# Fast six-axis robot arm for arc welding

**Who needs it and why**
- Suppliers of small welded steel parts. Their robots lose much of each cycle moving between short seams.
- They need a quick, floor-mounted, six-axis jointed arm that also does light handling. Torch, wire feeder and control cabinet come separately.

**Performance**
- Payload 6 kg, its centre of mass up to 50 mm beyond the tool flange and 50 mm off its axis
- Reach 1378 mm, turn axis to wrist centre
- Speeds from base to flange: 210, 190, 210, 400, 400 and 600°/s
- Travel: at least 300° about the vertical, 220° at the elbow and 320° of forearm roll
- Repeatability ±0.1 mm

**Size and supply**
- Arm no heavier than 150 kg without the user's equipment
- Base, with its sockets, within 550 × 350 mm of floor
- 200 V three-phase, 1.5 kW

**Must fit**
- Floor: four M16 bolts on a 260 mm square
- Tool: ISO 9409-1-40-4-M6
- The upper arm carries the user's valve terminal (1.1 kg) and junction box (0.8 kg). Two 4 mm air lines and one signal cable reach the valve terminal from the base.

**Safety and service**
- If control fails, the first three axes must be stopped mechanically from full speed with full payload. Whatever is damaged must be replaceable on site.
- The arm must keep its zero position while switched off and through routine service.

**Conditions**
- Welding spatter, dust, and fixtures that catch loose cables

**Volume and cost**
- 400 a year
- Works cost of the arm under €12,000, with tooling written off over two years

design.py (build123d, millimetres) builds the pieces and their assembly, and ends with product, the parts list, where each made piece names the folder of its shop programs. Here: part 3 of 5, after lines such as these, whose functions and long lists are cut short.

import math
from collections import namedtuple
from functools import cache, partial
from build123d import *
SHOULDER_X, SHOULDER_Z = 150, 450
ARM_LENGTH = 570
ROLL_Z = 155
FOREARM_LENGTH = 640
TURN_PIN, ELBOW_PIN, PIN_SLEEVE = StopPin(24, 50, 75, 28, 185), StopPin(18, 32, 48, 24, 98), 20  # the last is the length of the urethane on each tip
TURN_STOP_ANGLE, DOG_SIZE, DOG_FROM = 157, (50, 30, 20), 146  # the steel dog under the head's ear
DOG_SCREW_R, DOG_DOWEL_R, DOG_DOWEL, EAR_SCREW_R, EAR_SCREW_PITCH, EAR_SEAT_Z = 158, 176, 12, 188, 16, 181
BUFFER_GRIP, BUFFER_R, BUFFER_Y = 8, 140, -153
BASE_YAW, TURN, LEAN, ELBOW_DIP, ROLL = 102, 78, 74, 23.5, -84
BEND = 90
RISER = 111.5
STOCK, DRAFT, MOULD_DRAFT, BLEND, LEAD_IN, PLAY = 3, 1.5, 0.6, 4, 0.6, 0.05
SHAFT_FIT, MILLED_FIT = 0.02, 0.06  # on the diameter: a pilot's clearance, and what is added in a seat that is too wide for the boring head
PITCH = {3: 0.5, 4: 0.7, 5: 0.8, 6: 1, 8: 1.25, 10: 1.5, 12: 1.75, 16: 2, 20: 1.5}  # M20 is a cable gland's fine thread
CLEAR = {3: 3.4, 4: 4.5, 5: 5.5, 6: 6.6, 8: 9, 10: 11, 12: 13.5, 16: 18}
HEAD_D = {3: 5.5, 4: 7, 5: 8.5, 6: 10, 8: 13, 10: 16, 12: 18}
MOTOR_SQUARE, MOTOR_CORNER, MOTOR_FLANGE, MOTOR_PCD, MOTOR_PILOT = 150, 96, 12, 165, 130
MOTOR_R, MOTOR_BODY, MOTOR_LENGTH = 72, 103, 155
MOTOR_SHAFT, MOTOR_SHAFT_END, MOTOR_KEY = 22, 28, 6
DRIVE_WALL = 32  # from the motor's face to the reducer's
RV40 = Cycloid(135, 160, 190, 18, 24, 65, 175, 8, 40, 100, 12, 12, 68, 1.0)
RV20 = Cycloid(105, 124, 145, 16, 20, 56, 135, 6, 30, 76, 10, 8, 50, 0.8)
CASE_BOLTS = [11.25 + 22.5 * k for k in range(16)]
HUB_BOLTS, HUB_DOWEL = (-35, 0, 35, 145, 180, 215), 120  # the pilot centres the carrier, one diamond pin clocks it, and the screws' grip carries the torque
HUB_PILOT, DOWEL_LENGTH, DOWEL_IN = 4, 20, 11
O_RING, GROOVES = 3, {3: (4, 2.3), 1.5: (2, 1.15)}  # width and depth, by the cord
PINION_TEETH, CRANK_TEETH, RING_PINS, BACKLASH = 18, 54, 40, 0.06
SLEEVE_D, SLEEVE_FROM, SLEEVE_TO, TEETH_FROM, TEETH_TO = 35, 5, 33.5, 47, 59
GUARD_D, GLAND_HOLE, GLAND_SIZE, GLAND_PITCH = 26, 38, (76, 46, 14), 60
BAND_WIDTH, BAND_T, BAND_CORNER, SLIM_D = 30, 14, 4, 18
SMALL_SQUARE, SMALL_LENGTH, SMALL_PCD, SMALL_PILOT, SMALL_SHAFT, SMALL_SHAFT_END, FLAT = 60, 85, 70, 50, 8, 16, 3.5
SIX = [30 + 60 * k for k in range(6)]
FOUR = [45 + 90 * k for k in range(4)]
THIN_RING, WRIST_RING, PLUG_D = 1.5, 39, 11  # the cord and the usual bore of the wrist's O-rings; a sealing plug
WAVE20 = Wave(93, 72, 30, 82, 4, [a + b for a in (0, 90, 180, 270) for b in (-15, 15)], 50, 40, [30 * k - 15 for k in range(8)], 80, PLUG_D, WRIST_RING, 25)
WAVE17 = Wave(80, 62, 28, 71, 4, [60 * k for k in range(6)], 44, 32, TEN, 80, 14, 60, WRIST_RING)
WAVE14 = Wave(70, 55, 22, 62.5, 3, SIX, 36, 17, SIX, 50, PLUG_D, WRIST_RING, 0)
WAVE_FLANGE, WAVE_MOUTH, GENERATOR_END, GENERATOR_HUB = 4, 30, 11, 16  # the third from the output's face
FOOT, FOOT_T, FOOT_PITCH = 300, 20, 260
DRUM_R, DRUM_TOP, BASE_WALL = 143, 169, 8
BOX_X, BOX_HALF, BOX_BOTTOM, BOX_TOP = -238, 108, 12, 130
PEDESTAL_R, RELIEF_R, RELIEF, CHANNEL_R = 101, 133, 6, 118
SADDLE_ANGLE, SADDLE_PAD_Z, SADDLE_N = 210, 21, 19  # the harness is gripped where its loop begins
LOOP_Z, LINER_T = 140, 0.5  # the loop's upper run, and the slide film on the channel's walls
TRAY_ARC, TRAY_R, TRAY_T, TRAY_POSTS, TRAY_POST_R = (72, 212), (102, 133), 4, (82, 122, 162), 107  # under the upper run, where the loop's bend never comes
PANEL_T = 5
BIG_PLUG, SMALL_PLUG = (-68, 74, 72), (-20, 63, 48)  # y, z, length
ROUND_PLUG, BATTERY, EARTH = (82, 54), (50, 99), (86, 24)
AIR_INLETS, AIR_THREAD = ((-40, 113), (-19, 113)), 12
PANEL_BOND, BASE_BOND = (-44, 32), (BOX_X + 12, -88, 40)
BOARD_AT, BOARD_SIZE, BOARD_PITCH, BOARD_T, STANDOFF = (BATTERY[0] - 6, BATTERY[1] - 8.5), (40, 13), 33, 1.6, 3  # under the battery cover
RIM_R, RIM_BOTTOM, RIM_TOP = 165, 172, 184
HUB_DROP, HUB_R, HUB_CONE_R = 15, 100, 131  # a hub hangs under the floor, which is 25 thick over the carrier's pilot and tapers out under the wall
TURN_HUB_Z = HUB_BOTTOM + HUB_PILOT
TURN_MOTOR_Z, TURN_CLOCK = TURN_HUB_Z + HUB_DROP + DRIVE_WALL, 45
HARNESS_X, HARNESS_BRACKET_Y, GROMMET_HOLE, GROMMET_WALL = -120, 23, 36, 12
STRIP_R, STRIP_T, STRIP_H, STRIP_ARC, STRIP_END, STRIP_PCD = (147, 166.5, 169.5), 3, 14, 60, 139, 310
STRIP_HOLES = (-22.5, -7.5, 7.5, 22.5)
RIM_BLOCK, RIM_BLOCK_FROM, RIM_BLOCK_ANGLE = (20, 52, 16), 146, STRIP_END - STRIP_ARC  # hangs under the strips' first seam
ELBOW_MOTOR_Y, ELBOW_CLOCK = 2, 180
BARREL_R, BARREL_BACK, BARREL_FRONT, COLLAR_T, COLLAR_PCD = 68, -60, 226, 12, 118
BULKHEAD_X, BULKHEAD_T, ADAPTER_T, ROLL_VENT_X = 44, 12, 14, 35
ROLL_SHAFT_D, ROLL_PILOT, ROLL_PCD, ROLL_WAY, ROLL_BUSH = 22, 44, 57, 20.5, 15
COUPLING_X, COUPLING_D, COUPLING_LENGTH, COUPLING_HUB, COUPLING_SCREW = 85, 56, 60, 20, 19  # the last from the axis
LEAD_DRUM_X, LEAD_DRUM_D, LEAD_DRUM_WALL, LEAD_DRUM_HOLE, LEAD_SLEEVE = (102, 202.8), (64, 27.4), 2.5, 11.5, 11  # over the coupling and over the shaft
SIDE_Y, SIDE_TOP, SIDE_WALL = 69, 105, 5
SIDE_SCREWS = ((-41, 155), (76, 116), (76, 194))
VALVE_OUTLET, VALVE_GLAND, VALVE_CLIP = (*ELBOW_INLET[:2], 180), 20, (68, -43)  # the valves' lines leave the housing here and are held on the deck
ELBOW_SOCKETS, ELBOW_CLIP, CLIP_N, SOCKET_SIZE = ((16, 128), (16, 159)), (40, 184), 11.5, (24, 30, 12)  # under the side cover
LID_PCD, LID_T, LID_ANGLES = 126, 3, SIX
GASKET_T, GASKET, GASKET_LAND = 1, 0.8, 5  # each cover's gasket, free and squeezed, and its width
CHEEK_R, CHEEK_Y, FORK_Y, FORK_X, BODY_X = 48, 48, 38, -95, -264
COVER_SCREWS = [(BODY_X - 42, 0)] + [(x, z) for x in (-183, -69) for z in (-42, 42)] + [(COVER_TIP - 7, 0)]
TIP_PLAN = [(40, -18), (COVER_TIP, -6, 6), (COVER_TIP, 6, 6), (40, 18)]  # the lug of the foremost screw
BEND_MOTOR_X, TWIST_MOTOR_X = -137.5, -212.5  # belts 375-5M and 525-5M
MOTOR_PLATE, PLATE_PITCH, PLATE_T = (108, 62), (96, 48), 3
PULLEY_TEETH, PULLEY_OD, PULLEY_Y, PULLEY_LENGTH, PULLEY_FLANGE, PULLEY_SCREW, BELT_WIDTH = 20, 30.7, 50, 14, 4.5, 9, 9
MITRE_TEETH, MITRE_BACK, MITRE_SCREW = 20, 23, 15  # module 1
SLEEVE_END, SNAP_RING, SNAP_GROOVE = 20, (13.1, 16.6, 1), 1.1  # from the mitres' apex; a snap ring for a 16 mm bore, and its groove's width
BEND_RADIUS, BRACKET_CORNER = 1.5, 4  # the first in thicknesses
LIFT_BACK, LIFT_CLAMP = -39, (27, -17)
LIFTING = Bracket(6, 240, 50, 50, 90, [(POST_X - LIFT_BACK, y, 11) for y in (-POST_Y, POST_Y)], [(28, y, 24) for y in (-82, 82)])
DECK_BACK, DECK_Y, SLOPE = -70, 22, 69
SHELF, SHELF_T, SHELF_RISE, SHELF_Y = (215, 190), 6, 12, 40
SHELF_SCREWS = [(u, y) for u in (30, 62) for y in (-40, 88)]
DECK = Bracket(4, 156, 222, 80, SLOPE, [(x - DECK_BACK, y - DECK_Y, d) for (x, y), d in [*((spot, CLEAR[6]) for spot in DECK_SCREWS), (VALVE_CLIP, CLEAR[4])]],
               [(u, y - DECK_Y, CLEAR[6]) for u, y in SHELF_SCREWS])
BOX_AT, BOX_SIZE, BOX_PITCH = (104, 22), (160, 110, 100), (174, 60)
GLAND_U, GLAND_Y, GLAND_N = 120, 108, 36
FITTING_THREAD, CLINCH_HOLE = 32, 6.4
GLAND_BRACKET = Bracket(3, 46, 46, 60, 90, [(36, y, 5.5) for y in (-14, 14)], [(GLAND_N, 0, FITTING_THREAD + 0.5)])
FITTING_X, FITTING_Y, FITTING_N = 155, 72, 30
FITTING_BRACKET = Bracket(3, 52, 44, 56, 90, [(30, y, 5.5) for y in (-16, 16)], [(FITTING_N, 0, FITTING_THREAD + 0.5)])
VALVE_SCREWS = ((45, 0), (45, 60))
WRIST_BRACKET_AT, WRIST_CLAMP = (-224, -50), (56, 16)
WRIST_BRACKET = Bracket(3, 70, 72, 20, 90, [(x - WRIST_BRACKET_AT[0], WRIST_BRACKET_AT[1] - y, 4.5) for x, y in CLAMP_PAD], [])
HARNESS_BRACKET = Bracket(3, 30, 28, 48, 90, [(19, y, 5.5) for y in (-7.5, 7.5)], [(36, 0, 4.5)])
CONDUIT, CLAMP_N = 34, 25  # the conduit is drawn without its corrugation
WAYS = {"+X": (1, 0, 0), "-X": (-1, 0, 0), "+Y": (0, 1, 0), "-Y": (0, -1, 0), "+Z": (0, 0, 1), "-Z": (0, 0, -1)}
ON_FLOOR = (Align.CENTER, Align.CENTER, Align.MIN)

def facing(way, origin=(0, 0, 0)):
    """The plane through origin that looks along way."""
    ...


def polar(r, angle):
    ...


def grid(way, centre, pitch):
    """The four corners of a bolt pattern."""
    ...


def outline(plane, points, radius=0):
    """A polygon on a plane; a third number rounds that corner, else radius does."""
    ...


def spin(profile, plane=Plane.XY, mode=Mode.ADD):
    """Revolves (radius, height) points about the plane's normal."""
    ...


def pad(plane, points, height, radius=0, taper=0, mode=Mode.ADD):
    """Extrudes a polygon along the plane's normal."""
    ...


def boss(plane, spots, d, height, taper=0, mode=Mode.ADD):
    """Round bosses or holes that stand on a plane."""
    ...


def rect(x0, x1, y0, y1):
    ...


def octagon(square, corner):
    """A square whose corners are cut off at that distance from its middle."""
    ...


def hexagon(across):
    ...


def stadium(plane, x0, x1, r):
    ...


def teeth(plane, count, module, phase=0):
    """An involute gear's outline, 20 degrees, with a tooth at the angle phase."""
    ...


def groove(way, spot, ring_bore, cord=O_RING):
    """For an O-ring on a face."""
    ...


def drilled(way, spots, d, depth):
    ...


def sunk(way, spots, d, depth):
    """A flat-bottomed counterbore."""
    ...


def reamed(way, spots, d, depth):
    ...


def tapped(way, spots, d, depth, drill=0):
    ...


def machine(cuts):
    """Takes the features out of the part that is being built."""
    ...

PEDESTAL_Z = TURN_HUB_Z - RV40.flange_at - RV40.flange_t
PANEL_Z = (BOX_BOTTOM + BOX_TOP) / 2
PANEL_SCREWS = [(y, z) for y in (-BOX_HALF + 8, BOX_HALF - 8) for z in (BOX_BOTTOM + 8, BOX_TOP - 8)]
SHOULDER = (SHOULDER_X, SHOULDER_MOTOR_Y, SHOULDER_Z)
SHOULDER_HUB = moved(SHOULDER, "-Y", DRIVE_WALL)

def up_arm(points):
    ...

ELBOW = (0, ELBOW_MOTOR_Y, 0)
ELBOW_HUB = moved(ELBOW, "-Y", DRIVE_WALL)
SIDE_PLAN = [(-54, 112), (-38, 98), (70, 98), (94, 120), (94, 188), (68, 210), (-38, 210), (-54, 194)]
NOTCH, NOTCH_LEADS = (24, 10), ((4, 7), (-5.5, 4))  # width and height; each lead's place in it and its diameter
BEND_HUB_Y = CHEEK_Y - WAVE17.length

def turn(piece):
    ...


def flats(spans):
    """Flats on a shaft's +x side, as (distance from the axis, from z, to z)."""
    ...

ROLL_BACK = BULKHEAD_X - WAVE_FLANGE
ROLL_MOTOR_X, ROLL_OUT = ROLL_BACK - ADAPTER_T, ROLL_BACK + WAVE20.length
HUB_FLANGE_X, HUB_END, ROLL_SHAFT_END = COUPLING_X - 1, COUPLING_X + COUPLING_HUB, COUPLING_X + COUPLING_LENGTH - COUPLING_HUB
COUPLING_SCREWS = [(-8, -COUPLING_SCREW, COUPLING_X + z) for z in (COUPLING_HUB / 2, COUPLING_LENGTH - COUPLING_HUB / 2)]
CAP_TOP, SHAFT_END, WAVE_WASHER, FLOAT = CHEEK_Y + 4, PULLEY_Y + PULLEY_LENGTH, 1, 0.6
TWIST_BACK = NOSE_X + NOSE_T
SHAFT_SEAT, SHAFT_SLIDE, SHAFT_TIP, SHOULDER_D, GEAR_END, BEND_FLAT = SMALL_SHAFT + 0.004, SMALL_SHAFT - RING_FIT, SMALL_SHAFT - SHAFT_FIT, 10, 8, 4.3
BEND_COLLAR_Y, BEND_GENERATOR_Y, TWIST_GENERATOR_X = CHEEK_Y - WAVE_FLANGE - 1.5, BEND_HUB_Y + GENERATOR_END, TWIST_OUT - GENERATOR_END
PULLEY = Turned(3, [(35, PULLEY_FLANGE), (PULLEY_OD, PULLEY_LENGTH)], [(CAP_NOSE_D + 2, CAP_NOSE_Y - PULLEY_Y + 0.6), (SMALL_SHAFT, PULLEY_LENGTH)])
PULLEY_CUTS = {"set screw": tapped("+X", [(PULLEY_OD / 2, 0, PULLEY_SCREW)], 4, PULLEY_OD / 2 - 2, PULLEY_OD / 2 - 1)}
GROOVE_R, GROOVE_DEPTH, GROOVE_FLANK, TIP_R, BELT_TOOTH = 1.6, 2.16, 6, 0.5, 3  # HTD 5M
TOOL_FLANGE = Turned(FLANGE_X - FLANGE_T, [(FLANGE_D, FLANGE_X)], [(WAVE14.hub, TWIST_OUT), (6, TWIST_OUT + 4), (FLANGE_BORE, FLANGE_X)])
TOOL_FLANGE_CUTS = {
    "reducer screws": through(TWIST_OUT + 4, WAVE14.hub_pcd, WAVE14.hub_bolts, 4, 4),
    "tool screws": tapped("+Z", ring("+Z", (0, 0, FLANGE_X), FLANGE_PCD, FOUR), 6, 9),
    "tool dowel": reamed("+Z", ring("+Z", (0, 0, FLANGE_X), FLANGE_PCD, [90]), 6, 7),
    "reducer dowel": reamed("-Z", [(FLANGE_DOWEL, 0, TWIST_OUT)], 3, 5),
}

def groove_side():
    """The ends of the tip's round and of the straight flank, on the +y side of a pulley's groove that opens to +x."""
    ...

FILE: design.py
def make_pulley():
    (tip, flank, root), rim = groove_side(), PULLEY_OD / 2 + 1
    with BuildPart() as part:
        turn(PULLEY)
        with BuildSketch(mode=Mode.PRIVATE) as gap:
            with BuildLine():
                Polyline((rim, 0), (rim, tip[1]), tip)
                RadiusArc(tip, flank, TIP_R)
                Line(flank, root)
                TangentArc(root, (PULLEY_OD / 2 - GROOVE_DEPTH, 0), tangent=Vector(root) - Vector(flank))
                mirror(about=Plane.XZ)
            make_face()
        with BuildSketch(Plane.XY.offset(PULLEY_FLANGE)):
            with PolarLocations(0, PULLEY_TEETH):
                add(gap.sketch)
        extrude(amount=PULLEY_LENGTH, mode=Mode.SUBTRACT)
        machine(PULLEY_CUTS)
    return part.part


def make_tool_flange():
    with BuildPart() as part:
        turn(TOOL_FLANGE)
        machine(TOOL_FLANGE_CUTS)
    return part.part


# ---------------------------------------------------------------- Plates and brackets

def threads_through(spots, d, t):
    return tapped("+Z", [(x, y, t) for x, y in spots], d, t + 2)


def corners(centre, pitch):
    return [p[:2] for p in grid("+Z", (*centre, 0), pitch)]


PLUG_SCREWS = [(y, z + s * (length / 2 + 8)) for y, z, length in (BIG_PLUG, SMALL_PLUG) for s in (-1, 1)]
ROUND_PLUG_PITCH, BATTERY_PITCH, BATTERY_SIZE = (27, 27), (68, 28), (58, 38, 18)
LEAD_AT, LEAD_HOLE, CELL_AT, CELL_D = (BATTERY[0] + 21, BOARD_AT[1]), 11, (BATTERY[0], BATTERY[1] + 7.5), 14.5
BOARD_SCREWS = [(BOARD_AT[0] + side * BOARD_PITCH / 2, BOARD_AT[1]) for side in (-1, 1)]
PANEL_CUTS = {
    "connector screws": threads_through(PLUG_SCREWS + [EARTH, PANEL_BOND], 4, PANEL_T),
    "small screws": threads_through(corners(ROUND_PLUG, ROUND_PLUG_PITCH) + corners(BATTERY, BATTERY_PITCH), 3, PANEL_T),
    "standoff holes": drilled("+Z", [(x, y, PANEL_T) for x, y in BOARD_SCREWS], 4.2, PANEL_T + 0.5),
}

def make_connector_plate():
    with BuildPart() as part:
        with BuildSketch():
            with Locations((0, PANEL_Z)):
                RectangleRounded(2 * BOX_HALF - 2, BOX_TOP - BOX_BOTTOM - 1, 4)
            with Locations(*PANEL_SCREWS):
                Circle(CLEAR[5] / 2, mode=Mode.SUBTRACT)
            for y, z, length in (BIG_PLUG, SMALL_PLUG):
                with Locations((y, z)):
                    RectangleRounded(24, length - 6, 3, mode=Mode.SUBTRACT)
            with Locations(ROUND_PLUG):
                Circle(11.5, mode=Mode.SUBTRACT)
            with Locations(LEAD_AT):
                Circle(LEAD_HOLE / 2, mode=Mode.SUBTRACT)
            with Locations(*AIR_INLETS):
                Circle(AIR_THREAD / 2 + 0.25, mode=Mode.SUBTRACT)
        extrude(amount=PANEL_T)
        machine(PANEL_CUTS)
    return part.part


def make_battery_cover():
    w, h, depth = BATTERY_SIZE
    with BuildPart() as part:
        pad(Plane.XY, rect(-w / 2 - 10, w / 2 + 10, -h / 2, h / 2), 3, radius=3)
        pad(Plane.XY, rect(-w / 2, w / 2, -h / 2 + 1, h / 2 - 1), depth, radius=3)
        fillet(part.edges().group_by(Axis.Z)[-1], 2)
        pad(Plane.XY, rect(-w / 2 + 2, w / 2 - 2, -h / 2 + 3, h / 2 - 3), depth - 2, radius=1, mode=Mode.SUBTRACT)  # room for the cell and its board
        boss(Plane.XY, corners((0, 0), BATTERY_PITCH), CLEAR[3], 3, mode=Mode.SUBTRACT)
    return part.part


def make_battery_board():
    """Joins the backup cell to the encoders."""
    with BuildPart() as part:
        with BuildSketch():
            Rectangle(*BOARD_SIZE)
            with GridLocations(BOARD_PITCH, 0, 2, 1):
                Circle(1.6, mode=Mode.SUBTRACT)
        extrude(amount=BOARD_T)
    return part.part


DOG_CUTS = {
    "screw hole": drilled("+Z", [(DOG_SCREW_R, 0, DOG_SIZE[2])], CLEAR[10], DOG_SIZE[2] + 0.5),
    "screw head": sunk("+Z", [(DOG_SCREW_R, 0, DOG_SIZE[2])], 17.5, 10.5),
    "dowel hole": reamed("+Z", [(DOG_DOWEL_R, 0, DOG_SIZE[2])], DOG_DOWEL, DOG_SIZE[2] + 1),
    "ear screws": threads_through([(EAR_SCREW_R, side * EAR_SCREW_PITCH / 2) for side in (-1, 1)], 6, DOG_SIZE[2]),
}


def make_turn_dog():
    """Of bright flat bar; x runs out from the turn axis, z down from the head. Its dowel takes the stop pin's shear."""
    length, width, height = DOG_SIZE
    with BuildPart() as part:
        pad(Plane.XY, rect(DOG_FROM, DOG_FROM + length, -width / 2, width / 2), height)
        machine(DOG_CUTS)
    return part.part


BLOCK_SCREWS = [(*polar(STRIP_PCD / 2, side * (STRIP_ARC / 2 - STRIP_HOLES[-1])), RIM_BLOCK[2]) for side in (-1, 1)]
BLOCK_CUTS = {"screw holes": drilled("+Z", BLOCK_SCREWS, CLEAR[5], RIM_BLOCK[2] + 0.5), "screw heads": sunk("+Z", BLOCK_SCREWS, 10, 5.5)}


def make_rim_block():
    """Of flat bar; x runs out from the turn axis, z down from the strips, whose two nearest screws hold it."""
    width, length, height = RIM_BLOCK
    with BuildPart() as part:
        pad(Plane.XY, rect(RIM_BLOCK_FROM, RIM_BLOCK_FROM + width, -length / 2, length / 2), height)
        machine(BLOCK_CUTS)
    return part.part


def make_cam_strip():
    """One of five angles round the head's rim."""
    half = STRIP_ARC / 2 - 0.2
    with BuildPart() as part:
        for inner, height in ((STRIP_R[0], STRIP_T), (STRIP_R[1], STRIP_H)):
            with BuildSketch():
                Circle(STRIP_R[2])
                Circle(inner, mode=Mode.SUBTRACT)
                Polygon((0, 0), polar(2 * RIM_R, -half), polar(2 * RIM_R, half), align=None, mode=Mode.INTERSECT)
            extrude(amount=height, taper=1)
        root = part.edges().filter_by(GeomType.CIRCLE).filter_by_position(Axis.Z, STRIP_T - 0.1, STRIP_T + 0.1).sort_by(SortBy.RADIUS)[-1]
        fillet(root, STRIP_T / 2)
        boss(Plane.XY, [polar(STRIP_PCD / 2, a) for a in STRIP_HOLES], CLEAR[5], STRIP_T, mode=Mode.SUBTRACT)
    return part.part


def gasket(edge, screws, bolt, lugs=()):
    """A frame of sheet rubber inside that edge, with a land round each screw."""
    with BuildPart() as part:
        with BuildSketch(mode=Mode.PRIVATE) as room:
            add(edge)
            offset(amount=-GASKET_LAND)
            with Locations(*screws):
                Circle(2 * bolt, mode=Mode.SUBTRACT)
        with BuildSketch():
            add([edge, *lugs])
            add(room.sketch, mode=Mode.SUBTRACT)
            with Locations(*screws):
                Circle(CLEAR[bolt] / 2, mode=Mode.SUBTRACT)
        extrude(amount=GASKET_T)
    return part.part


def make_elbow_cover_gasket():
    return gasket(outline(Plane.XY, up_arm(SIDE_PLAN)[::-1], 8), up_arm(SIDE_SCREWS), 5)


def make_forearm_gasket():
    return gasket(stadium(Plane.XY, BODY_X, 0, CHEEK_R), COVER_SCREWS, 4, [outline(Plane.XY, TIP_PLAN)])


def make_lid_gasket():
    with BuildPart() as part:
        sleeve(0, [(2 * BARREL_R, GASKET_T)], [(2 * (LID_PCD - BARREL_R), GASKET_T)])
        boss(Plane.XY, circle_of(LID_PCD, LID_ANGLES), CLEAR[4], GASKET_T, mode=Mode.SUBTRACT)
    return part.part


def make_motor_plate():
    """Its slots let the motor tension the belt."""
    with BuildPart() as part:
        with BuildSketch():
            RectangleRounded(*MOTOR_PLATE, 5)
            Circle(SMALL_PILOT / 2 + 0.15, mode=Mode.SUBTRACT)
            with PolarLocations(SMALL_PCD / 2, 4, FOUR[0]):
                Circle(CLEAR[4] / 2, mode=Mode.SUBTRACT)
            with GridLocations(*PLATE_PITCH, 2, 2):
                SlotCenterToCenter(2, CLEAR[4], mode=Mode.SUBTRACT)
        extrude(amount=PLATE_T)
    return part.part


def make_rear_lid():
    """Closes the roll motor's room."""
    with BuildPart() as part:
        with BuildSketch():
            Circle(BARREL_R + 0.5)
            with Locations(*[polar(LID_PCD / 2, a) for a in LID_ANGLES]):
                Circle(CLEAR[4] / 2, mode=Mode.SUBTRACT)
        extrude(amount=LID_T)
    return part.part


BOX_SCREWS = corners((BOX_AT[0], -BOX_AT[1]), BOX_PITCH)
GLAND_SCREWS = [(GLAND_U + s, y - GLAND_Y) for s, y, _ in GLAND_BRACKET.foot_holes]
SHELF_CUTS = {"screw holes": threads_through(BOX_SCREWS + GLAND_SCREWS, 5, SHELF_T)}


def make_equipment_plate():
    with BuildPart() as part:
        with BuildSketch():
            with Locations((SHELF[0] / 2 - SHELF_RISE, -SHELF_Y)):
                RectangleRounded(*SHELF, 3)
            with Locations(*[(u, -y) for u, y in SHELF_SCREWS]):
                Circle(CLEAR[6] / 2, mode=Mode.SUBTRACT)
        extrude(amount=SHELF_T)
        machine(SHELF_CUTS)
    return part.part


def leg_plane(b):
    """The outer face of a bracket's leg: x runs up the leg from the corner, z into the metal."""
    c, s = polar(1, b.angle)
    return Plane((0, 0, 0), x_dir=(c, 0, s), z_dir=(-s, 0, c))


def bend_setback(b):
    return (BEND_RADIUS + 1) * b.t * math.tan(math.radians(b.angle / 2))


def bent(b, nuts=()):
    """A bracket with one bend and rounded corners; its foot lies on z = 0, toward -x."""
    leg, half, setback = leg_plane(b), b.width / 2, bend_setback(b)
    with BuildPart() as part:
        pad(Plane.XY, [(-setback, -half), (-setback, half), (-b.foot, half, BRACKET_CORNER), (-b.foot, -half, BRACKET_CORNER)], b.t)
        revolve(outline(Plane.YZ.offset(-setback), rect(-half, half, 0, b.t)), Axis((-setback, 0, (BEND_RADIUS + 1) * b.t), (0, -1, 0)), b.angle)
        pad(leg, [(setback, -half), (setback, half), (b.leg, half, BRACKET_CORNER), (b.leg, -half, BRACKET_CORNER)], b.t)
        for s, y, d in [*b.foot_holes, *nuts]:
            boss(Plane.XY, [(-s, y)], d, b.t, mode=Mode.SUBTRACT)
        for s, y, d in b.leg_holes:
            boss(leg, [(s, y)], d, b.t, mode=Mode.SUBTRACT)
    return part.part


FITTING_SCREWS = [(FITTING_X - s, FITTING_Y + y) for s, y, _ in FITTING_BRACKET.foot_holes]
DECK_NUTS = [(x - DECK_BACK, y - DECK_Y, CLINCH_HOLE) for x, y in [*FITTING_SCREWS, *VALVE_SCREWS]]
LIFTING_CUTS = {
    "screw holes": drilled("-Z", [(s, y, 0) for s, y, _ in LIFTING.foot_holes], CLEAR[10], LIFTING.t + 1),
    "lifting eyes": drilled("-X", [(0, y, s) for s, y, _ in LIFTING.leg_holes], LIFTING.leg_holes[0][2], LIFTING.t + 1),
    "clamp screw": tapped("-X", [(0, LIFT_CLAMP[1], LIFT_CLAMP[0])], 5, LIFTING.t + 2),
}
WRIST_BRACKET_NUTS = [(*WRIST_CLAMP, CLINCH_HOLE)]


def make_lifting_bracket():
    """Of rolled angle, 50 x 50 x 6, drawn without its root radius"""
    t = LIFTING.t
    with BuildPart() as part:
        pad(facing("-Y", (0, LIFTING.width / 2, 0)), [(0, 0), (LIFTING.foot, 0), (LIFTING.foot, t), (t, t), (t, LIFTING.leg), (0, LIFTING.leg)], LIFTING.width)
        machine(LIFTING_CUTS)
    return part.part


def make_valve_deck():
    return bent(DECK, DECK_NUTS)


def make_gland_bracket():
    return bent(GLAND_BRACKET)


def make_fitting_bracket():
    return bent(FITTING_BRACKET)


def make_harness_bracket():
    return bent(HARNESS_BRACKET)


def make_wrist_bracket():
    return bent(WRIST_BRACKET, WRIST_BRACKET_NUTS)


# ---------------------------------------------------------------- Bought units

def steps(start, rows):
    """The (radius, z) points of plain steps (diameter, up to z)."""
    points = []
    for d, end in rows:
        points += [(d / 2, start), (d / 2, end)]
        start = end
    return points


def sleeve(start, outside, inside=(), mode=Mode.ADD):
    bore = steps(start, inside) if inside else [(0, start), (0, outside[-1][1])]
    spin(steps(start, outside) + bore[::-1], mode=mode)


def female(spots, d, z0, z1, pitch=None):
    return [{"male": False, "d": d, "pitch": pitch or PITCH[d], "from": [x, y, z0], "to": [x, y, z1]} for x, y in spots]


def circle_of(pcd, angles):
    return [polar(pcd / 2, a) for a in angles]


# A motor's flange face is z = 0
BRAKE_Z, ENCODER_Z = 72, MOTOR_BODY
MAIN_SOCKETS, SMALL_OUTLETS = ((-54, 11, MOTOR_BODY + 15), (0, 45, ENCODER_Z + 35)), (35, 76)  # power with brake, and encoder; the small motors have flying leads
POWER_THREAD, POWER_PLUG, ENCODER_THREAD, ENCODER_PLUG, OUTLET_X = 23, 44, 16, 20, -33


def make_main_stator():
    with BuildPart() as part:
        pad(Plane.XY, octagon(MOTOR_SQUARE, MOTOR_CORNER), MOTOR_FLANGE, radius=5)
        sleeve(-4, [(MOTOR_PILOT - SHAFT_FIT, 0)])
        with BuildSketch(Plane.XY.offset(MOTOR_FLANGE)):
            Circle(MOTOR_R)
            for quarter in range(4):
                with PolarLocations(MOTOR_R, 9, 90 * quarter - 32, 72):
                    Rectangle(18, 5, mode=Mode.SUBTRACT)
        extrude(amount=MOTOR_BODY - MOTOR_FLANGE - 7)
        sleeve(MOTOR_BODY - 7, [(2 * MOTOR_R, MOTOR_BODY)])
        boss(Plane.XY.offset(MOTOR_BODY), circle_of(2 * MOTOR_R - 11, [34 + 90 * k for k in range(4)]), 9, 4)
        pad(Plane.XY.offset(MOTOR_BODY), rect(-67, -41, -22, 8), 29, radius=3)  # power and brake socket
        boss(facing("+Y", MAIN_SOCKETS[0]).offset(-4), [(0, 0)], POWER_THREAD, 9)
        boss(Plane.XY, circle_of(MOTOR_PCD, FOUR), CLEAR[10], MOTOR_FLANGE, mode=Mode.SUBTRACT)
        sleeve(-4, [(28.1, 14), (72, 64), (20.1, BRAKE_Z), (100, MOTOR_BODY - 9), (20.1, MOTOR_BODY)], mode=Mode.SUBTRACT)
    return part.part


def make_main_rotor():
    with BuildPart() as part:
        sleeve(-MOTOR_SHAFT_END, [(MOTOR_SHAFT - SHAFT_FIT, -SLEEVE_FROM), (28, 14.05), (71, 63.95), (20, BRAKE_Z + 3), (80, BRAKE_Z + 6), (20, ENCODER_Z), (8, ENCODER_Z + 20), (40, ENCODER_Z + 22)])
        pad(Plane.XY.offset(-25), rect(8, MOTOR_SHAFT / 2 + 2.5, -MOTOR_KEY / 2 + 0.01, MOTOR_KEY / 2 - 0.01), 17)
        boss(Plane.XY.offset(-MOTOR_SHAFT_END), [(0, 0)], 6, 18, mode=Mode.SUBTRACT)
    return part.part


def make_main_brake():
    with BuildPart() as part:
        sleeve(BRAKE_Z, [(100, MOTOR_BODY - 9)], [(24, BRAKE_Z + 2.8), (84, BRAKE_Z + 6.2), (24, MOTOR_BODY - 9)])
    return part.part


def make_main_encoder():
    with BuildPart() as part:
        foot = Plane.XY.offset(ENCODER_Z)
        pad(foot, [(-39, -28), (-27, -40), (27, -40), (39, -28), (39, 34), (27, 45), (-27, 45), (-39, 34)], 17, radius=4, taper=2)
        pad(foot.offset(17), rect(-35, 35, -33, 42), MOTOR_LENGTH - ENCODER_Z - 19, radius=6, taper=3)
        screws = corners((0, 4), (58, 62))
        boss(foot.offset(24), screws, 15, 30, mode=Mode.SUBTRACT)
        boss(foot.offset(24), screws, 7, 4)
        boss(Plane.XY.offset(MOTOR_LENGTH - 2), [(0, 0)], 13, 2)
        pad(Plane.XY.offset(MOTOR_LENGTH), hexagon(5), -3, mode=Mode.SUBTRACT)
        boss(facing("+Y", MAIN_SOCKETS[1]).offset(-9), [(0, 0)], ENCODER_THREAD, 14)
        sleeve(ENCODER_Z, [(21, ENCODER_Z + 1), (8.1, ENCODER_Z + 17), (44, ENCODER_Z + 23)], mode=Mode.SUBTRACT)
    return part.part


SMALL_BRAKE_Z, SMALL_ENCODER_Z = 48, 68


def small_block(z0, z1):
    pad(Plane.XY.offset(z0), octagon(SMALL_SQUARE, 39.5), z1 - z0)


def lead_outlet(z):
    pad(Plane.XY.offset(z - 4), rect(OUTLET_X - 3, -26, -5, 5), 8, radius=1)


def make_small_stator():
    with BuildPart() as part:
        small_block(0, SMALL_BRAKE_Z)
        sleeve(-1.5, [(SMALL_PILOT - SHAFT_FIT, 0)])
        lead_outlet(SMALL_OUTLETS[0])
        boss(Plane.XY, circle_of(SMALL_PCD, FOUR), 4, 10, mode=Mode.SUBTRACT)
        sleeve(-1.5, [(10.1, 8), (31, 40), (8.1, SMALL_BRAKE_Z)], mode=Mode.SUBTRACT)
    return part.part


def make_small_rotor():
    with BuildPart() as part:
        sleeve(-SMALL_SHAFT_END, [(SMALL_SHAFT - SHAFT_FIT, -2), (10, 8.05), (30, 39.95), (8, SMALL_BRAKE_Z + 4), (36, SMALL_BRAKE_Z + 6), (8, SMALL_ENCODER_Z + 8), (30, SMALL_ENCODER_Z + 9)])
        flats([(FLAT, -SMALL_SHAFT_END - 1, -2.5)])
        boss(Plane.XY.offset(-SMALL_SHAFT_END), [(0, 0)], 4, 9, mode=Mode.SUBTRACT)
    return part.part


def make_small_brake():
    with BuildPart() as part:
        small_block(SMALL_BRAKE_Z, SMALL_ENCODER_Z)
        sleeve(SMALL_BRAKE_Z, [(10, SMALL_BRAKE_Z + 3.8), (38, SMALL_BRAKE_Z + 6.2), (10, SMALL_ENCODER_Z)], mode=Mode.SUBTRACT)
    return part.part


def make_small_encoder():
    with BuildPart() as part:
        sleeve(SMALL_ENCODER_Z, [(SMALL_SQUARE - 4, SMALL_LENGTH)])
        lead_outlet(SMALL_OUTLETS[1])
        sleeve(SMALL_ENCODER_Z, [(10, SMALL_ENCODER_Z + 7), (34, SMALL_ENCODER_Z + 11)], mode=Mode.SUBTRACT)
    return part.part


def round_plug(thread, length):
    with BuildPart() as part:
        sleeve(0, [(thread + 4, 0.4 * length), (thread, 0.65 * length), (thread + 3, length)])
        sleeve(0, [(thread, 6)], mode=Mode.SUBTRACT)
    return part.part


# A small motor's socket has two ways of different sizes, as (y, width, height); the harness comes from +x and the plugs from -x
SOCKET_WAYS, PLUG_LENGTH = ((-8.5, 11, 9), (8.5, 9, 7)), 20


def plug_box(way, mode=Mode.ADD):
    y, w, h = way
    pad(Plane.YZ.offset(-2), rect(y - w / 2, y + w / 2, (SOCKET_SIZE[2] - h) / 2, (SOCKET_SIZE[2] + h) / 2), -PLUG_LENGTH, mode=mode)


def motor_socket():
    length, width, height = SOCKET_SIZE
    with BuildPart() as part:
        pad(Plane.XY, rect(-length / 2, length / 2, -width / 2, width / 2), height, radius=1)
        for way in SOCKET_WAYS:
            plug_box(way, Mode.SUBTRACT)
        sleeve(0, [(CLEAR[3], height)], mode=Mode.SUBTRACT)
    return part.part


def lead_plug(way):
    with BuildPart() as part:
        plug_box(way)
    return part.part


# A cycloidal reducer's carrier face is z = 0, and z runs into the unit. Discs, pins and main bearings are inside it.
GEAR_FROM, GEAR_TO = TEETH_FROM - DRIVE_WALL + 1, TEETH_TO - DRIVE_WALL - 1


def crank_offset(rv):
    return (PINION_TEETH + CRANK_TEETH) * rv.module / 2


def gear_room(rv):
    return 2 * crank_offset(rv) + (CRANK_TEETH + 2) * rv.module + 2


def o_ring_z(rv):
    return rv.flange_at + rv.flange_t + 8


def cycloid_case(rv):
    back, seal, width = rv.flange_at + rv.flange_t, o_ring_z(rv), GROOVES[O_RING][0]
    with BuildPart() as part:
        sleeve(5, [(rv.case, rv.flange_at), (rv.flange, back), (rv.case - SHAFT_FIT, seal - width / 2), (rv.case - 5, seal + width / 2), (rv.case - SHAFT_FIT, rv.length)],
               [(rv.hub + 0.1, 14), (gear_room(rv) + 0.1, 32), (rv.hub - 13.9, rv.length - 10), (rv.hub + 0.1, rv.length)])
        boss(Plane.XY.offset(rv.flange_at), circle_of(rv.pcd, CASE_BOLTS), CLEAR[rv.bolt], rv.flange_t, mode=Mode.SUBTRACT)
    return part.part


def cycloid_carrier(rv):
    cranks = [(0, -crank_offset(rv)), (0, crank_offset(rv))]
    with BuildPart() as part:
        sleeve(0, [(rv.hub - SHAFT_FIT, 14 - PLAY), (gear_room(rv), 32 - PLAY), (rv.hub - 14, rv.length - 10 + PLAY), (rv.hub - SHAFT_FIT, rv.length - 1)], [(40, 5), (24, rv.length - 1)])
        boss(Plane.XY.offset(GEAR_FROM - PLAY), cranks, (CRANK_TEETH + 2) * rv.module + 1.5, GEAR_TO - GEAR_FROM + 2 * PLAY, mode=Mode.SUBTRACT)
        boss(Plane.XY.offset(8), cranks, 16.1, rv.length - 12, mode=Mode.SUBTRACT)
        boss(Plane.XY, circle_of(rv.hub_pcd, HUB_BOLTS), rv.hub_bolt, 22, mode=Mode.SUBTRACT)
        boss(Plane.XY, circle_of(rv.hub_pcd, [HUB_DOWEL]), rv.dowel, DOWEL_IN, mode=Mode.SUBTRACT)
    return part.part


def cycloid_crank(rv):
    with BuildPart() as part:
        extrude(teeth(Plane.XY.offset(GEAR_FROM), CRANK_TEETH, rv.module, 180 / CRANK_TEETH), GEAR_TO - GEAR_FROM)
        sleeve(9, [(16, rv.length - 5)])
    return part.part


def o_ring(bore, cord=O_RING):
    with BuildPart() as part:
        Torus((bore + cord) / 2, cord / 2)
    return part.part


def dowel(d, length):
    """ISO 2338."""
    with BuildPart() as part:
        Cylinder(d / 2, length, align=ON_FLOOR)
        chamfer(part.edges().filter_by(GeomType.CIRCLE), d / 10)
    return part.part


def diamond_pin(d, shank=DOWEL_IN, length=DOWEL_LENGTH):
    """Its round shank, along +z, is pressed in. Its head slides in on two lands only, which are set square to x, the way to the pilot."""
    head, lead = (d - SHAFT_FIT) / 2, d / 10
    with BuildPart() as part:
        spin([(0, shank - length), (head - lead, shank - length), (head, shank - length + lead), (head, 0), (d / 2, 0), (d / 2, shank - lead), (d / 2 - lead, shank), (0, shank)])
        for side in (-1, 1):
            pad(facing("-Z"), [(side * x * d, y * d) for x, y in ((0.1, -0.55), (0.4, 0), (0.1, 0.55), (0.6, 0.55), (0.6, -0.55))], length - shank, mode=Mode.SUBTRACT)
    return part.part


# A strain-wave unit's back face is z = 0, and z runs to its output face
def wave_case(w, ports=(), port_d=3):
    bore, end = w.case - 12, w.length - 4
    with BuildPart() as part:
        sleeve(0, [(w.flange, WAVE_FLANGE), (w.case - SHAFT_FIT, end)], [(WAVE_MOUTH, 3), (bore, end - 6), (bore + 5, end - 3), (bore, end)])
        boss(Plane.XY, circle_of(w.pcd, w.bolts), CLEAR[w.bolt], WAVE_FLANGE, mode=Mode.SUBTRACT)
        machine({"seal": groove("-Z", (0, 0, 0), w.case_ring, THIN_RING)})
        for spot in ports:
            boss(Plane.XY, [spot], port_d, 3, mode=Mode.SUBTRACT)
    return part.part


def wave_output(w, holes=()):
    """holes are a grease hole or a dowel's, as (x, diameter, depth)."""
    cup, end = w.case - 12.1, w.length - 4
    with BuildPart() as part:
        sleeve(3 + PLAY, [(cup, end - 6 + PLAY), (cup + 5, end - 3 - PLAY), (cup, end), (w.hub - SHAFT_FIT, w.length)], [(cup - 3, w.length - GENERATOR_END + 0.5), (w.eye, w.length)])
        boss(Plane.XY.offset(w.length - 8), circle_of(w.hub_pcd, w.hub_bolts), 4, 8, mode=Mode.SUBTRACT)
        if w.hub_ring:
            machine({"seal": groove("+Z", (0, 0, w.length), w.hub_ring, THIN_RING)})
        for x, d, depth in holes:
            boss(Plane.XY.offset(w.length - depth), [(x, 0)], d, depth, mode=Mode.SUBTRACT)
    return part.part


def wave_generator(w, bore, flat, hub=(), recesses=()):
    """A cam on a pierced web, with its thin bearing; the hub and the recesses are (diameter, from z, to z)."""
    r, end = w.case / 2 - 7.6, w.length - GENERATOR_END
    start = hub[1] if hub else WAVE_FLANGE
    with BuildPart() as part:
        sleeve(WAVE_FLANGE, [(2 * r, end)])
        for z in (WAVE_FLANGE, end - 2.6):
            spin(rect(GENERATOR_HUB / 2, r - 1.2, z, z + 2.6), mode=Mode.SUBTRACT)
        boss(Plane.XY, circle_of(27, FOUR), 5, end, mode=Mode.SUBTRACT)
        if hub:
            sleeve(start, [(hub[0], hub[2])])
        with BuildSketch(Plane.XY.offset(start)):
            Circle(bore / 2)
            with Locations((flat + 0.01 + 5, 0)):
                Rectangle(10, 20, mode=Mode.SUBTRACT)
        extrude(amount=end - start, mode=Mode.SUBTRACT)
        for d, z0, z1 in recesses:
            sleeve(z0, [(d, z1)], mode=Mode.SUBTRACT)
    return part.part


def roll_generator():
    """Its long hub is the track of the seal, and bears on the motor shaft's shoulder."""
    start = 2 - ADAPTER_T
    return wave_generator(WAVE20, SMALL_SHAFT, FLAT, (GENERATOR_HUB, start, WAVE_FLANGE), [(SMALL_SHAFT, start, start + 1), (PLUG_D, ROLL_SCREW_Z, WAVE20.length)])


def bend_generator():
    """Clamped between the shaft's collar and the spacer."""
    collar = CHEEK_Y - BEND_COLLAR_Y
    return wave_generator(WAVE17, SHOULDER_D, BEND_FLAT, recesses=[(14, WAVE_FLANGE, collar), (SHOULDER_D, collar, collar + 1)])


def twist_generator():
    """Its short hub bears on the inner ring of the shaft's outer bearing."""
    return wave_generator(WAVE14, SMALL_SHAFT, FLAT, (10.5, 3, WAVE_FLANGE), [(SMALL_SHAFT, 3, WAVE_FLANGE)])


def disc_coupling():
    """Two slit hubs and a spacer, with a disc pack between each two; a pack is bolted to its neighbours crosswise."""
    gap, pack = 5, 1
    with BuildPart() as part:
        sleeve(COUPLING_X, [(COUPLING_D, COUPLING_X + COUPLING_LENGTH)], [(ROLL_SHAFT_D, HUB_END), (26, ROLL_SHAFT_END), (ROLL_SHAFT_D, COUPLING_X + COUPLING_LENGTH)])
        for face, side in ((HUB_END, 1), (ROLL_SHAFT_END, -1)):
            hub = Plane.XY.offset(face)
            pad(hub, rect(-0.75, 0.75, -COUPLING_D, 0), -side * COUPLING_HUB, mode=Mode.SUBTRACT)
            for start, bolts in ((0, (45, 225)), ((gap + pack) / 2, (135, 315))):
                low = min(face + side * start, face + side * (start + (gap - pack) / 2))
                boss(Plane.XY.offset(low), [(0, 0)], COUPLING_D, (gap - pack) / 2, mode=Mode.SUBTRACT)
                boss(Plane.XY.offset(low), circle_of(42, bolts), 9, (gap - pack) / 2)
        for spot in COUPLING_SCREWS:
            boss(facing("-X", spot), [(0, 0)], 11, COUPLING_D / 2, mode=Mode.SUBTRACT)
            boss(facing("+X", spot), [(0, 0)], CLEAR[6], -spot[0], mode=Mode.SUBTRACT)
            boss(facing("+X", spot), [(0, 0)], 6, COUPLING_D, mode=Mode.SUBTRACT)
    return part.part


def wave_washer(height=WAVE_WASHER + 0.3):
    """Bowed, for a 16 mm outer ring; drawn 0.3 higher than it sits."""
    t, r = 0.2, 7.9
    with BuildPart() as part:
        with BuildSketch(Plane.XZ):
            with BuildLine():
                for z in (0, t):
                    ThreePointArc((-r - 0.1, height - t + z), (0, z), (r + 0.1, height - t + z))
                for x in (-r - 0.1, r + 0.1):
                    Line((x, height - t), (x, height))
            make_face()
        extrude(amount=r + 1, both=True)
        sleeve(-1, [(2 * r, height + 1)], [(12, height + 1)], Mode.INTERSECT)
    return part.part


def mitre_gear(phase):
    """The cone's apex is the origin; the teeth are drawn on the back cone as those of a spur gear of 28 teeth."""
    r, toe = MITRE_TEETH / 2, 0.72
    flank = [(-1.2, 0.94), (-0.5, 0.86), (0, 0.73), (0.5, 0.53), (0.95, 0.28)]  # height over the pitch cone, half thickness
    heel = [Vector(r + h * math.sqrt(0.5), side * w, r - h * math.sqrt(0.5)) for side in (1, -1) for h, w in flank[::side]]
    with BuildPart() as tooth:
        loft([Face(Wire.make_polygon([p * k for p in heel])) for k in (1, toe)], ruled=True)
    root = (r - 0.8, r + 0.8)
    with BuildPart() as part:
        spin([(SMALL_SHAFT / 2, root[1] * toe), (root[0] * toe, root[1] * toe), root, (8, r + 2), (8, SLEEVE_END - 1), (5.2, SLEEVE_END - 1), (5.2, MITRE_BACK), (SMALL_SHAFT / 2, MITRE_BACK)])
        with PolarLocations(0, MITRE_TEETH, phase):
            add(tooth.part)
        boss(facing("+X", (2, 0, MITRE_SCREW)), [(0, 0)], 4, 7, mode=Mode.SUBTRACT)
    return part.part


def belt(span):
    with BuildPart() as part:
        extrude(stadium(Plane.XY, -span, 0, PULLEY_OD / 2 + 1.7), BELT_WIDTH)
        extrude(stadium(Plane.XY, -span, 0, PULLEY_OD / 2), BELT_WIDTH, mode=Mode.SUBTRACT)
        boss(Plane.XY, [(-x, side * (PULLEY_OD / 2 - 0.5)) for x in range(15, int(span) - 12, 5) for side in (-1, 1)], BELT_TOOTH, BELT_WIDTH)
    return part.part


def bearing_ring(bore, outside, width):
    with BuildPart() as part:
        spin([(bore / 2 + 0.3, 0), (outside / 2 - 0.3, 0), (outside / 2, 0.3), (outside / 2, width - 0.3), (outside / 2 - 0.3, width), (bore / 2 + 0.3, width), (bore / 2, width - 0.3), (bore / 2, 0.3)])
    return part.part


def lip_seal(bore, outside, width):
    r, R, k = bore / 2, outside / 2, min(width / 5, 1)
    with BuildPart() as part:
        spin([(r + k, 0), (R - 0.5 * k, 0), (R, 0.5 * k), (R, width), (r + k, width), (r, width - 2 * k), (r, width - 3 * k), (r + 1.5 * k, width - 4 * k)])
    return part.part


def snap_ring():
    bore, outside, thickness = SNAP_RING
    with BuildPart() as part:
        sleeve(-thickness, [(outside, 0)], [(bore, 0)])
        pad(Plane.XY, [(0, 0), polar(outside, -20), polar(outside, 20)], -thickness, mode=Mode.SUBTRACT)
    return part.part


@cache
def screw(d, length):
    """ISO 4762."""
    r = HEAD_D[d] / 2
    with BuildPart() as part:
        spin([(0, -length), (d / 2 - 0.5, -length), (d / 2, 0.5 - length), (d / 2, 0), (r, 0), (r, 0.9 * d), (r - 0.1 * d, d), (0, d)])
        pad(Plane.XY.offset(0.45 * d), [polar(0.46 * d, a) for a in SIX], d, mode=Mode.SUBTRACT)
    return part.part


def hex_bolt(d, length, across, head):
    """ISO 4017."""
    r = across / math.sqrt(3)
    with BuildPart() as part:
        spin([(0, -length), (d / 2 - 0.6, -length), (d / 2, 0.6 - length), (d / 2, 0), (across / 2, 0), (r + 0.1, 0.16 * head), (r + 0.1, 0.84 * head), (across / 2, head), (0, head)])
        pad(Plane.XY.offset(-length), [polar(r, a + 30) for a in SIX], length + head, mode=Mode.INTERSECT)
    return part.part


def washer(bore, outside, thickness):
    return round_part(0, [(outside, thickness)], [(bore, thickness)])


def set_screw(d, length):
    """ISO 4026."""
    with BuildPart() as part:
        spin([(0, -length), (d / 2 - 0.5, -length), (d / 2, 0.5 - length), (d / 2, 0), (0, 0)])
        pad(Plane.XY, hexagon(d / 2), -0.4 * d, mode=Mode.SUBTRACT)
    return part.part


def heavy_connector(length):
    """A bulkhead housing with its latch pegs, open for the insert."""
    with BuildPart() as part:
        pad(Plane.XY, [(-18, -length / 2 - 4), (0, -length / 2 - 18), (18, -length / 2 - 4), (18, length / 2 + 4), (0, length / 2 + 18), (-18, length / 2 + 4)], 5, radius=6)
        pad(Plane.XY, rect(-17, 17, -length / 2 - 2, length / 2 + 2), 23, radius=5)
        pad(Plane.XY.offset(10), rect(-13.5, 13.5, -length / 2 + 1.5, length / 2 - 1.5), 20, radius=3, mode=Mode.SUBTRACT)
        boss(facing("+X", (-22, 0, 15)), [(0, 0)], 6, 6)
        boss(facing("+X", (16, 0, 15)), [(0, 0)], 6, 6)
        boss(Plane.XY, [(0, s * (length / 2 + 8)) for s in (-1, 1)], CLEAR[4], 5, mode=Mode.SUBTRACT)
        pad(Plane.XY, rect(-10.5, 10.5, -length / 2 + 5, length / 2 - 5), 10, mode=Mode.SUBTRACT)
    return part.part


def connector_insert(length):
    with BuildPart() as part:
        pad(Plane.XY.offset(-PANEL_T), rect(-10.5, 10.5, -length / 2 + 5, length / 2 - 5), 23 + PANEL_T)
        for y in range(-length // 2 + 15, length // 2 - 8, 10):
            pad(Plane.XY.offset(21), rect(-11, 11, y - 1, y + 1), 3, mode=Mode.SUBTRACT)
    return part.part


def round_connector():
    with BuildPart() as part:
        pad(Plane.XY, rect(-17.5, 17.5, -17.5, 17.5), 3, radius=4)
        sleeve(-8, [(22, 0), (27, 8), (31, 22)])
        sleeve(12, [(24, 22)], mode=Mode.SUBTRACT)
        boss(Plane.XY.offset(12), [(0, 0), *circle_of(14, SIX)], 2, 7)
        boss(Plane.XY, corners((0, 0), ROUND_PLUG_PITCH), CLEAR[3], 3, mode=Mode.SUBTRACT)
    return part.part


def threaded_fitting(d, thread, across, body):
    """A thread, a hexagon and a turned body of steps above it."""
    with BuildPart() as part:
        sleeve(-thread, [(d, 0)])
        pad(Plane.XY, [polar(across / math.sqrt(3), a) for a in SIX], body[0][1])
        sleeve(0, body)
    return part.part


def conduit_fitting():
    with BuildPart() as part:
        add(threaded_fitting(FITTING_THREAD, 10, 39, [(36, 6), (38, 14), (42, 22), (39, 26), (42, 38)]))
        sleeve(-10, [(26, 10), (CONDUIT + 1, 38)], mode=Mode.SUBTRACT)
    return part.part


def angled_nipple():
    """DIN 71412 C, M6: its head points up, between the turn motor and the head's wall."""
    with BuildPart() as part:
        add(threaded_fitting(6, 5, 9, [(8, 17)]))
        spin([(0, 0), *steps(0, [(4.5, 10), (6.5, 14)]), (0, 14)], facing("-Y", (0, 0, 13)))
    return part.part


AIR_TAIL = 19


def air_inlet():
    """A bulkhead union with a collet at each end."""
    with BuildPart() as part:
        add(threaded_fitting(AIR_THREAD, 13, 14, [(11, 5), (11, 13), (9, 15), (12, 17)]))
        sleeve(-AIR_TAIL, [(10, 2 - AIR_TAIL), (8, -13)])
        sleeve(-AIR_TAIL, [(4.1, 13 - AIR_TAIL), (3, 4), (4.1, 17)], mode=Mode.SUBTRACT)
    return part.part


VENT_PIPE = 26


def vent_pipe():
    """Leads the roll reducer's vent out through the elbow housing's wall."""
    with BuildPart() as part:
        sleeve(-6, [(6, 0), (8, VENT_PIPE - 5)])
        pad(Plane.XY.offset(VENT_PIPE - 5), hexagon(8), 5)
        sleeve(-6, [(3, VENT_PIPE - 8), (6, VENT_PIPE)], mode=Mode.SUBTRACT)
    return part.part


def hex_nut(d, across, height, with_insert=0):
    with BuildPart() as part:
        pad(Plane.XY, hexagon(across), height)
        if with_insert:
            sleeve(height, [(0.9 * across, with_insert)])
        sleeve(0, [(d, height + with_insert)], mode=Mode.SUBTRACT)
    return part.part


LUG_T, LUG_END, LOCK_WASHER = 0.8, (0, -11, 2), (4.3, 8, 0.5)  # the washer is drawn without its teeth


def earth_lug():
    with BuildPart() as part:
        sleeve(0, [(8, LUG_T)])
        pad(Plane.XY, rect(-1.8, 1.8, -8, 0), LUG_T)
        boss(facing("+Y", LUG_END), [(0, 0)], 3.6, 6)
        sleeve(0, [(4.3, LUG_T)], mode=Mode.SUBTRACT)
    return part.part


def round_part(start, rows, inside=()):
    with BuildPart() as part:
        sleeve(start, rows, inside)
    return part.part


def lamp_lens():
    with BuildPart() as part:
        spin([(0, 58), (11, 58), (11, 67, 6), (0, 67)])
    return part.part

def conduit_clamp():
    with BuildPart() as part:
        pad(facing("-Y", (0, 10, 0)), [(-22, 0), (22, 0), (22, 36), (14, 47), (-14, 47), (-22, 36)], 20, radius=2)
        boss(facing("-Y", (0, 10, CLAMP_N)), [(0, 0)], CONDUIT + 1, 20, mode=Mode.SUBTRACT)
        sleeve(0, [(CLEAR[5], 3), (10, 47)], mode=Mode.SUBTRACT)
        for side in (-1, 1):
            pad(facing("+X", (side * 22 - 1.5, 0, 0)), rect(-5, 5, 6, 30), 3, mode=Mode.SUBTRACT)
    return part.part


def lead_clip(bundle=LEAD_SLEEVE, width=8):
    """A saddle with its strap; its screw's head lies under the bundle."""
    r, top = bundle / 2 + 2, bundle + 7.5
    with BuildPart() as part:
        pad(facing("-Y", (0, width / 2, 0)), [(-r, 0), (r, 0), (r, top, r - 1), (-r, top, r - 1)], width)
        pad(facing("-Y", (0, width / 2, 0)), [(1.5 - r, 2), (r - 1.5, 2), (r - 1.5, top - 1.5, r - 2.5), (1.5 - r, top - 1.5, r - 2.5)], width, mode=Mode.SUBTRACT)
        sleeve(0, [(CLEAR[4], 2), (8, top)], mode=Mode.SUBTRACT)
    return part.part


def harness_clamp(width=12, strap=1):
    """The saddle of the flat band, with its strap; its screw's head lies under the band."""
    half, low, high = BAND_WIDTH / 2, SADDLE_N - BAND_T / 2, SADDLE_N + BAND_T / 2
    with BuildPart() as part:
        side = facing("-Y", (0, width / 2, 0))
        pad(side, [(-half - strap, 0), (half + strap, 0), (half + strap, high + strap, BAND_CORNER + strap), (-half - strap, high + strap, BAND_CORNER + strap)], width)
        pad(side, rect(-half, half, low, high), width, radius=BAND_CORNER, mode=Mode.SUBTRACT)
        sleeve(0, [(CLEAR[4], 2), (8, high + strap)], mode=Mode.SUBTRACT)
    return part.part


GLAND_EAR = 8


def harness_gland(bore=GUARD_D):
    length, width, height = GLAND_SIZE
    with BuildPart() as part:
        extrude(stadium(Plane.XY, (width - length) / 2, (length - width) / 2, width / 2), GLAND_EAR)
        sleeve(0, [(width - 2, height)])
        sleeve(0, [(bore, height)], mode=Mode.SUBTRACT)
        boss(Plane.XY, circle_of(GLAND_PITCH, (0, 180)), CLEAR[5], GLAND_EAR, mode=Mode.SUBTRACT)
    return part.part


SWIVEL_RING = [(GUARD_D + 8, 4), (GUARD_D + 13, 9), (GUARD_D + 8, GLAND_SIZE[2] + 6)]


def swivel_flange():
    with BuildPart() as part:
        add(harness_gland())
        sleeve(0, [(d + 0.3, end + 0.2 * (-1) ** (k + 1)) for k, (d, end) in enumerate(SWIVEL_RING)], mode=Mode.SUBTRACT)
    return part.part


def grommet():
    r, wall, bore = GROMMET_HOLE / 2, GROMMET_WALL, (BAND_WIDTH + 1) / 2
    with BuildPart() as part:
        spin([(bore, -wall - 2), (r - 0.6, -wall - 2), (r + 0.6, -wall), (r, -wall), (r, 0), (21.5, 0), (21.5, 3, 1.5), (bore, 3, 1.5)])
    return part.part


def notch_grommet():
    """Slit to each hole, and drawn 0.3 larger than the notch, which closes it on the leads; z runs through the cover's wall."""
    half, height = NOTCH[0] / 2, NOTCH[1] + 0.3
    with BuildPart() as part:
        pad(Plane.XY.offset(-0.5), [(-half - 0.1, 0), (half + 0.1, 0), (half - 0.5, height), (0.5 - half, height)], SIDE_WALL + 2)
        for z, lip in ((-2.5, height + 2), (SIDE_WALL + 1.5, height - 4)):
            pad(Plane.XY.offset(z), rect(-half - 3, half + 3, 0, lip), 2, radius=1)
        for x, d in NOTCH_LEADS:
            boss(Plane.XY.offset(-3), [(x, NOTCH[1] / 2)], d, SIDE_WALL + 7, mode=Mode.SUBTRACT)
    return part.part


VALVE_LANES = [polar(3, 120 * k) for k in range(3)]


def valve_gland():
    with BuildPart() as part:
        add(threaded_fitting(VALVE_GLAND, 9, 24, [(22, 4), (VALVE_GLAND, 8), (24, 20), (19, 24)]))
        sleeve(-9, [(14, 10)], mode=Mode.SUBTRACT)
        boss(Plane.XY, VALVE_LANES, 4, 24, mode=Mode.SUBTRACT)
    return part.part


def drum_liner():
    """On the drum's wall, all round but for the way to the connector box."""
    wall = lambda z: DRUM_R - BASE_WALL + 2 * (DRUM_TOP + STOCK - z) / (DRUM_TOP + STOCK - RELIEF - BASE_WALL)
    low, high = FOOT_T + 4, DRUM_TOP - 4
    with BuildPart() as part:
        spin([(wall(low) - LINER_T, low), (wall(low), low), (wall(high), high), (wall(high) - LINER_T, high)])
        pad(Plane.XY, rect(-DRUM_R, 0, 8 - BOX_HALF, BOX_HALF - 8), BOX_TOP - 6, mode=Mode.SUBTRACT)
    return part.part


def pedestal_liner():
    """On the pedestal, as far round as the loop's bend rolls."""
    with BuildPart() as part:
        revolve(outline(Plane.XZ.rotated((0, 0, SADDLE_ANGLE)), rect(PEDESTAL_R, PEDESTAL_R + LINER_T, FOOT_T + 4, PEDESTAL_Z - 3)), Axis.Z, 360 + TRAY_ARC[0] - 4 - SADDLE_ANGLE)
    return part.part


def buffer(kind):
    """A hollow barrel, screwed on through its foot."""
    r, h = kind.d / 2, kind.h
    with BuildPart() as part:
        spin([(CLEAR[12] / 2, 0), (r - 4, 0), (r, h / 2, 40), (r - 4, h), (11, h), (r - 10, h / 2, 20), (11, BUFFER_GRIP), (CLEAR[12] / 2, BUFFER_GRIP)])
    return part.part


def stop_sleeve(pin):
    """Drawn 3 % tighter than its pin."""
    return round_part(pin.length - PIN_SLEEVE, [(pin.sleeve, pin.length)], [(round(0.97 * pin.d, 1), pin.length)])


def lead_bush():
    """Slit along one side; it grips the forearm's four leads."""
    with BuildPart() as part:
        spin([(5, -3, 1.2), (9, -3, 1.2), (9, 0), (ROLL_BUSH / 2 + 0.2, 0), (ROLL_BUSH / 2 + 0.2, 12), (5, 12, 1.2)])
    return part.part


def cell_clip():
    """Its jaws are drawn a little closer than the cell."""
    r = CELL_D / 2
    with BuildPart() as part:
        pad(Plane.XY, rect(-10, 10, -6, 6), 2)
        boss(Plane.YZ.offset(-10), [(0, r + 1)], CELL_D + 1.8, 20)
        boss(Plane.YZ.offset(-10), [(0, r + 1)], CELL_D - 0.2, 20, mode=Mode.SUBTRACT)
        pad(Plane.XY.offset(r + 4.5), rect(-10, 10, -10, 10), r, mode=Mode.SUBTRACT)
    return part.part


def junction_box():
    w, d, h = BOX_SIZE
    with BuildPart() as part:
        pad(Plane.XY, rect(-w / 2, w / 2, -d / 2, d / 2), h, radius=6)
        pad(Plane.XY.offset(h), rect(-w / 2 - 8, w / 2 + 3, -d / 2 - 3, d / 2 + 3), 9, radius=8)
        fillet(part.edges().group_by(Axis.Z)[-1], 3)
        pad(Plane.XY, rect(-w / 2 - 14, w / 2 + 14, -BOX_PITCH[1] / 2 - 9, BOX_PITCH[1] / 2 + 9), 3, radius=4)
        pad(Plane.XY.offset(3), rect(-w / 2 + 3, w / 2 - 3, -d / 2 + 3, d / 2 - 3), h - 1, radius=4, mode=Mode.SUBTRACT)
        boss(Plane.XY, corners((0, 0), BOX_PITCH), CLEAR[5], 3, mode=Mode.SUBTRACT)
        boss(Plane.XY.offset(3), corners((0, 0), BOX_PITCH), 10, h + 6, mode=Mode.SUBTRACT)
    return part.part


def valve_block():
    """A manifold with four solenoid valves, a pressure gauge and a bus plug."""
    with BuildPart() as part:
        pad(Plane.XY, rect(-12, 53, -10, 72), 8, radius=3)
        pad(facing("-Y", (0, 84, 0)), [(-52, 8), (36, 8), (36, 30), (2, 30), (2, 84), (-88, 84), (-88, 40), (-52, 26)], 98, radius=3)
        for y in (-10, 14, 38, 62):
            pad(Plane.XY.offset(30), rect(1, 24, y, y + 19), 58, radius=2)
        spin([(0, 0), (17, 0), (17, 8), (14, 8), (14, 5), (4, 5), (4, 9), (0, 9)], facing("+Y", (-62, 84, 60)))
        pad(Plane.XY.offset(84), rect(-48, -6, 30, 78), 16, radius=6)
        spin([(0, 100), (11, 100), (11, 122, 5), (0, 122)], Plane((-22, 58, 0)))
        boss(Plane.XY, VALVE_SCREWS, CLEAR[5], 8, mode=Mode.SUBTRACT)
    return part.part



BASE = Pos(0, 0, RISER) * Rot(0, 0, BASE_YAW)
HEAD = BASE * Rot(0, 0, TURN)
ARM = HEAD * Pos(SHOULDER_X, 0, SHOULDER_Z) * Rot(0, LEAN, 0)
HOUSING = ARM * Pos(0, 0, ARM_LENGTH) * Rot(0, ELBOW_DIP, 0)
FOREARM = HOUSING * Pos(FOREARM_LENGTH, 0, ROLL_Z) * Rot(ROLL, 0, 0)
WRIST = FOREARM * Rot(0, BEND, 0)
OVER = Rot(180, 0, 0)


def on(frame, way, origin=(0, 0, 0), clock=0):
    return frame * facing(way, origin).location * Rot(0, 0, clock)


def up(z):
    return Pos(0, 0, z)


def at_holes(frame, cut, lift):
    """The places of screws whose heads bear lift above a feature's face."""
    return [on(frame, cut.way, spot) * up(lift) for spot in cut.spots]


def at_spots(frame, spots, z):
    return [frame * Pos(x, y, z) for x, y in spots]


def world(frame, point):
    return [round(v, 3) for v in (frame * Pos(*point)).position]


def toward(frame, way):
    way = WAYS.get(way, way)
    return [round(v, 6) for v in (frame * Pos(*way)).position - frame.position]


MOTORS = [on(HEAD, "+Z", (0, 0, TURN_MOTOR_Z), TURN_CLOCK), on(HEAD, "+Y", SHOULDER), on(HOUSING, "+Y", ELBOW, ELBOW_CLOCK)]
REDUCERS = [RV40, RV40, RV20]
DROPS = (HUB_DROP, 0, 0)
CARRIERS = [motor * OVER * up(DRIVE_WALL + drop) for motor, drop in zip(MOTORS, DROPS)]
CARRIER_PINS = [carrier * Rot(0, 0, HUB_DOWEL) * Pos(rv.hub_pcd / 2, 0, 0) for carrier, rv in zip(CARRIERS, REDUCERS)]
CASES = [on(BASE, "-Z", (0, 0, TURN_HUB_Z)), on(ARM, "-Y", (0, SHOULDER_HUB[1], 0)), on(ARM, "-Y", (0, ELBOW_HUB[1], ARM_LENGTH))]
CRANKS = [[carrier * Pos(0, side * crank_offset(rv), 0) for side in (-1, 1)] for carrier, rv in zip(CARRIERS, REDUCERS)]
ROLL_FIXED, ROLL_MOVING = on(HOUSING, "+X", (0, 0, ROLL_Z)), on(FOREARM, "+X", (-FOREARM_LENGTH, 0, 0))
ROLL_UNIT, BEND_UNIT = ROLL_FIXED * up(ROLL_BACK), on(FOREARM, "-Y", (0, CHEEK_Y, 0))
SMALL_MOTORS = [on(HOUSING, "-X", (ROLL_MOTOR_X, 0, ROLL_Z), 180), on(FOREARM, "-Y", (BEND_MOTOR_X, CHEEK_Y, 0)), on(FOREARM, "+Y", (TWIST_MOTOR_X, -CHEEK_Y, 0))]
LEFT, RIGHT, CROSS, NOSE = on(FOREARM, "+Y"), on(FOREARM, "-Y"), on(WRIST, "-Y"), on(WRIST, "+X")
TWIST_INPUT = NOSE * Rot(0, 0, 180 / MITRE_TEETH)
PULLEYS = [side * up(PULLEY_Y) for side in (LEFT, CROSS)]
MOTOR_PULLEYS = [side * Pos(x, 0, SHAFT_END + PULLEY_FLANGE) * OVER for side, x in ((LEFT, BEND_MOTOR_X), (RIGHT, TWIST_MOTOR_X))]
MOTOR_PLATES = [LEFT * Pos(BEND_MOTOR_X, 0, CHEEK_Y), RIGHT * Pos(TWIST_MOTOR_X, 0, CHEEK_Y)]
SMALL_BEARINGS = [LEFT * up(BEND_HUB_Y - 5), LEFT * up(PULLEY_Y - 5), CROSS * up(MITRE_BACK), CROSS * up(PULLEY_Y - 5), NOSE * up(MITRE_BACK), NOSE * up(TWIST_BACK - 2)]
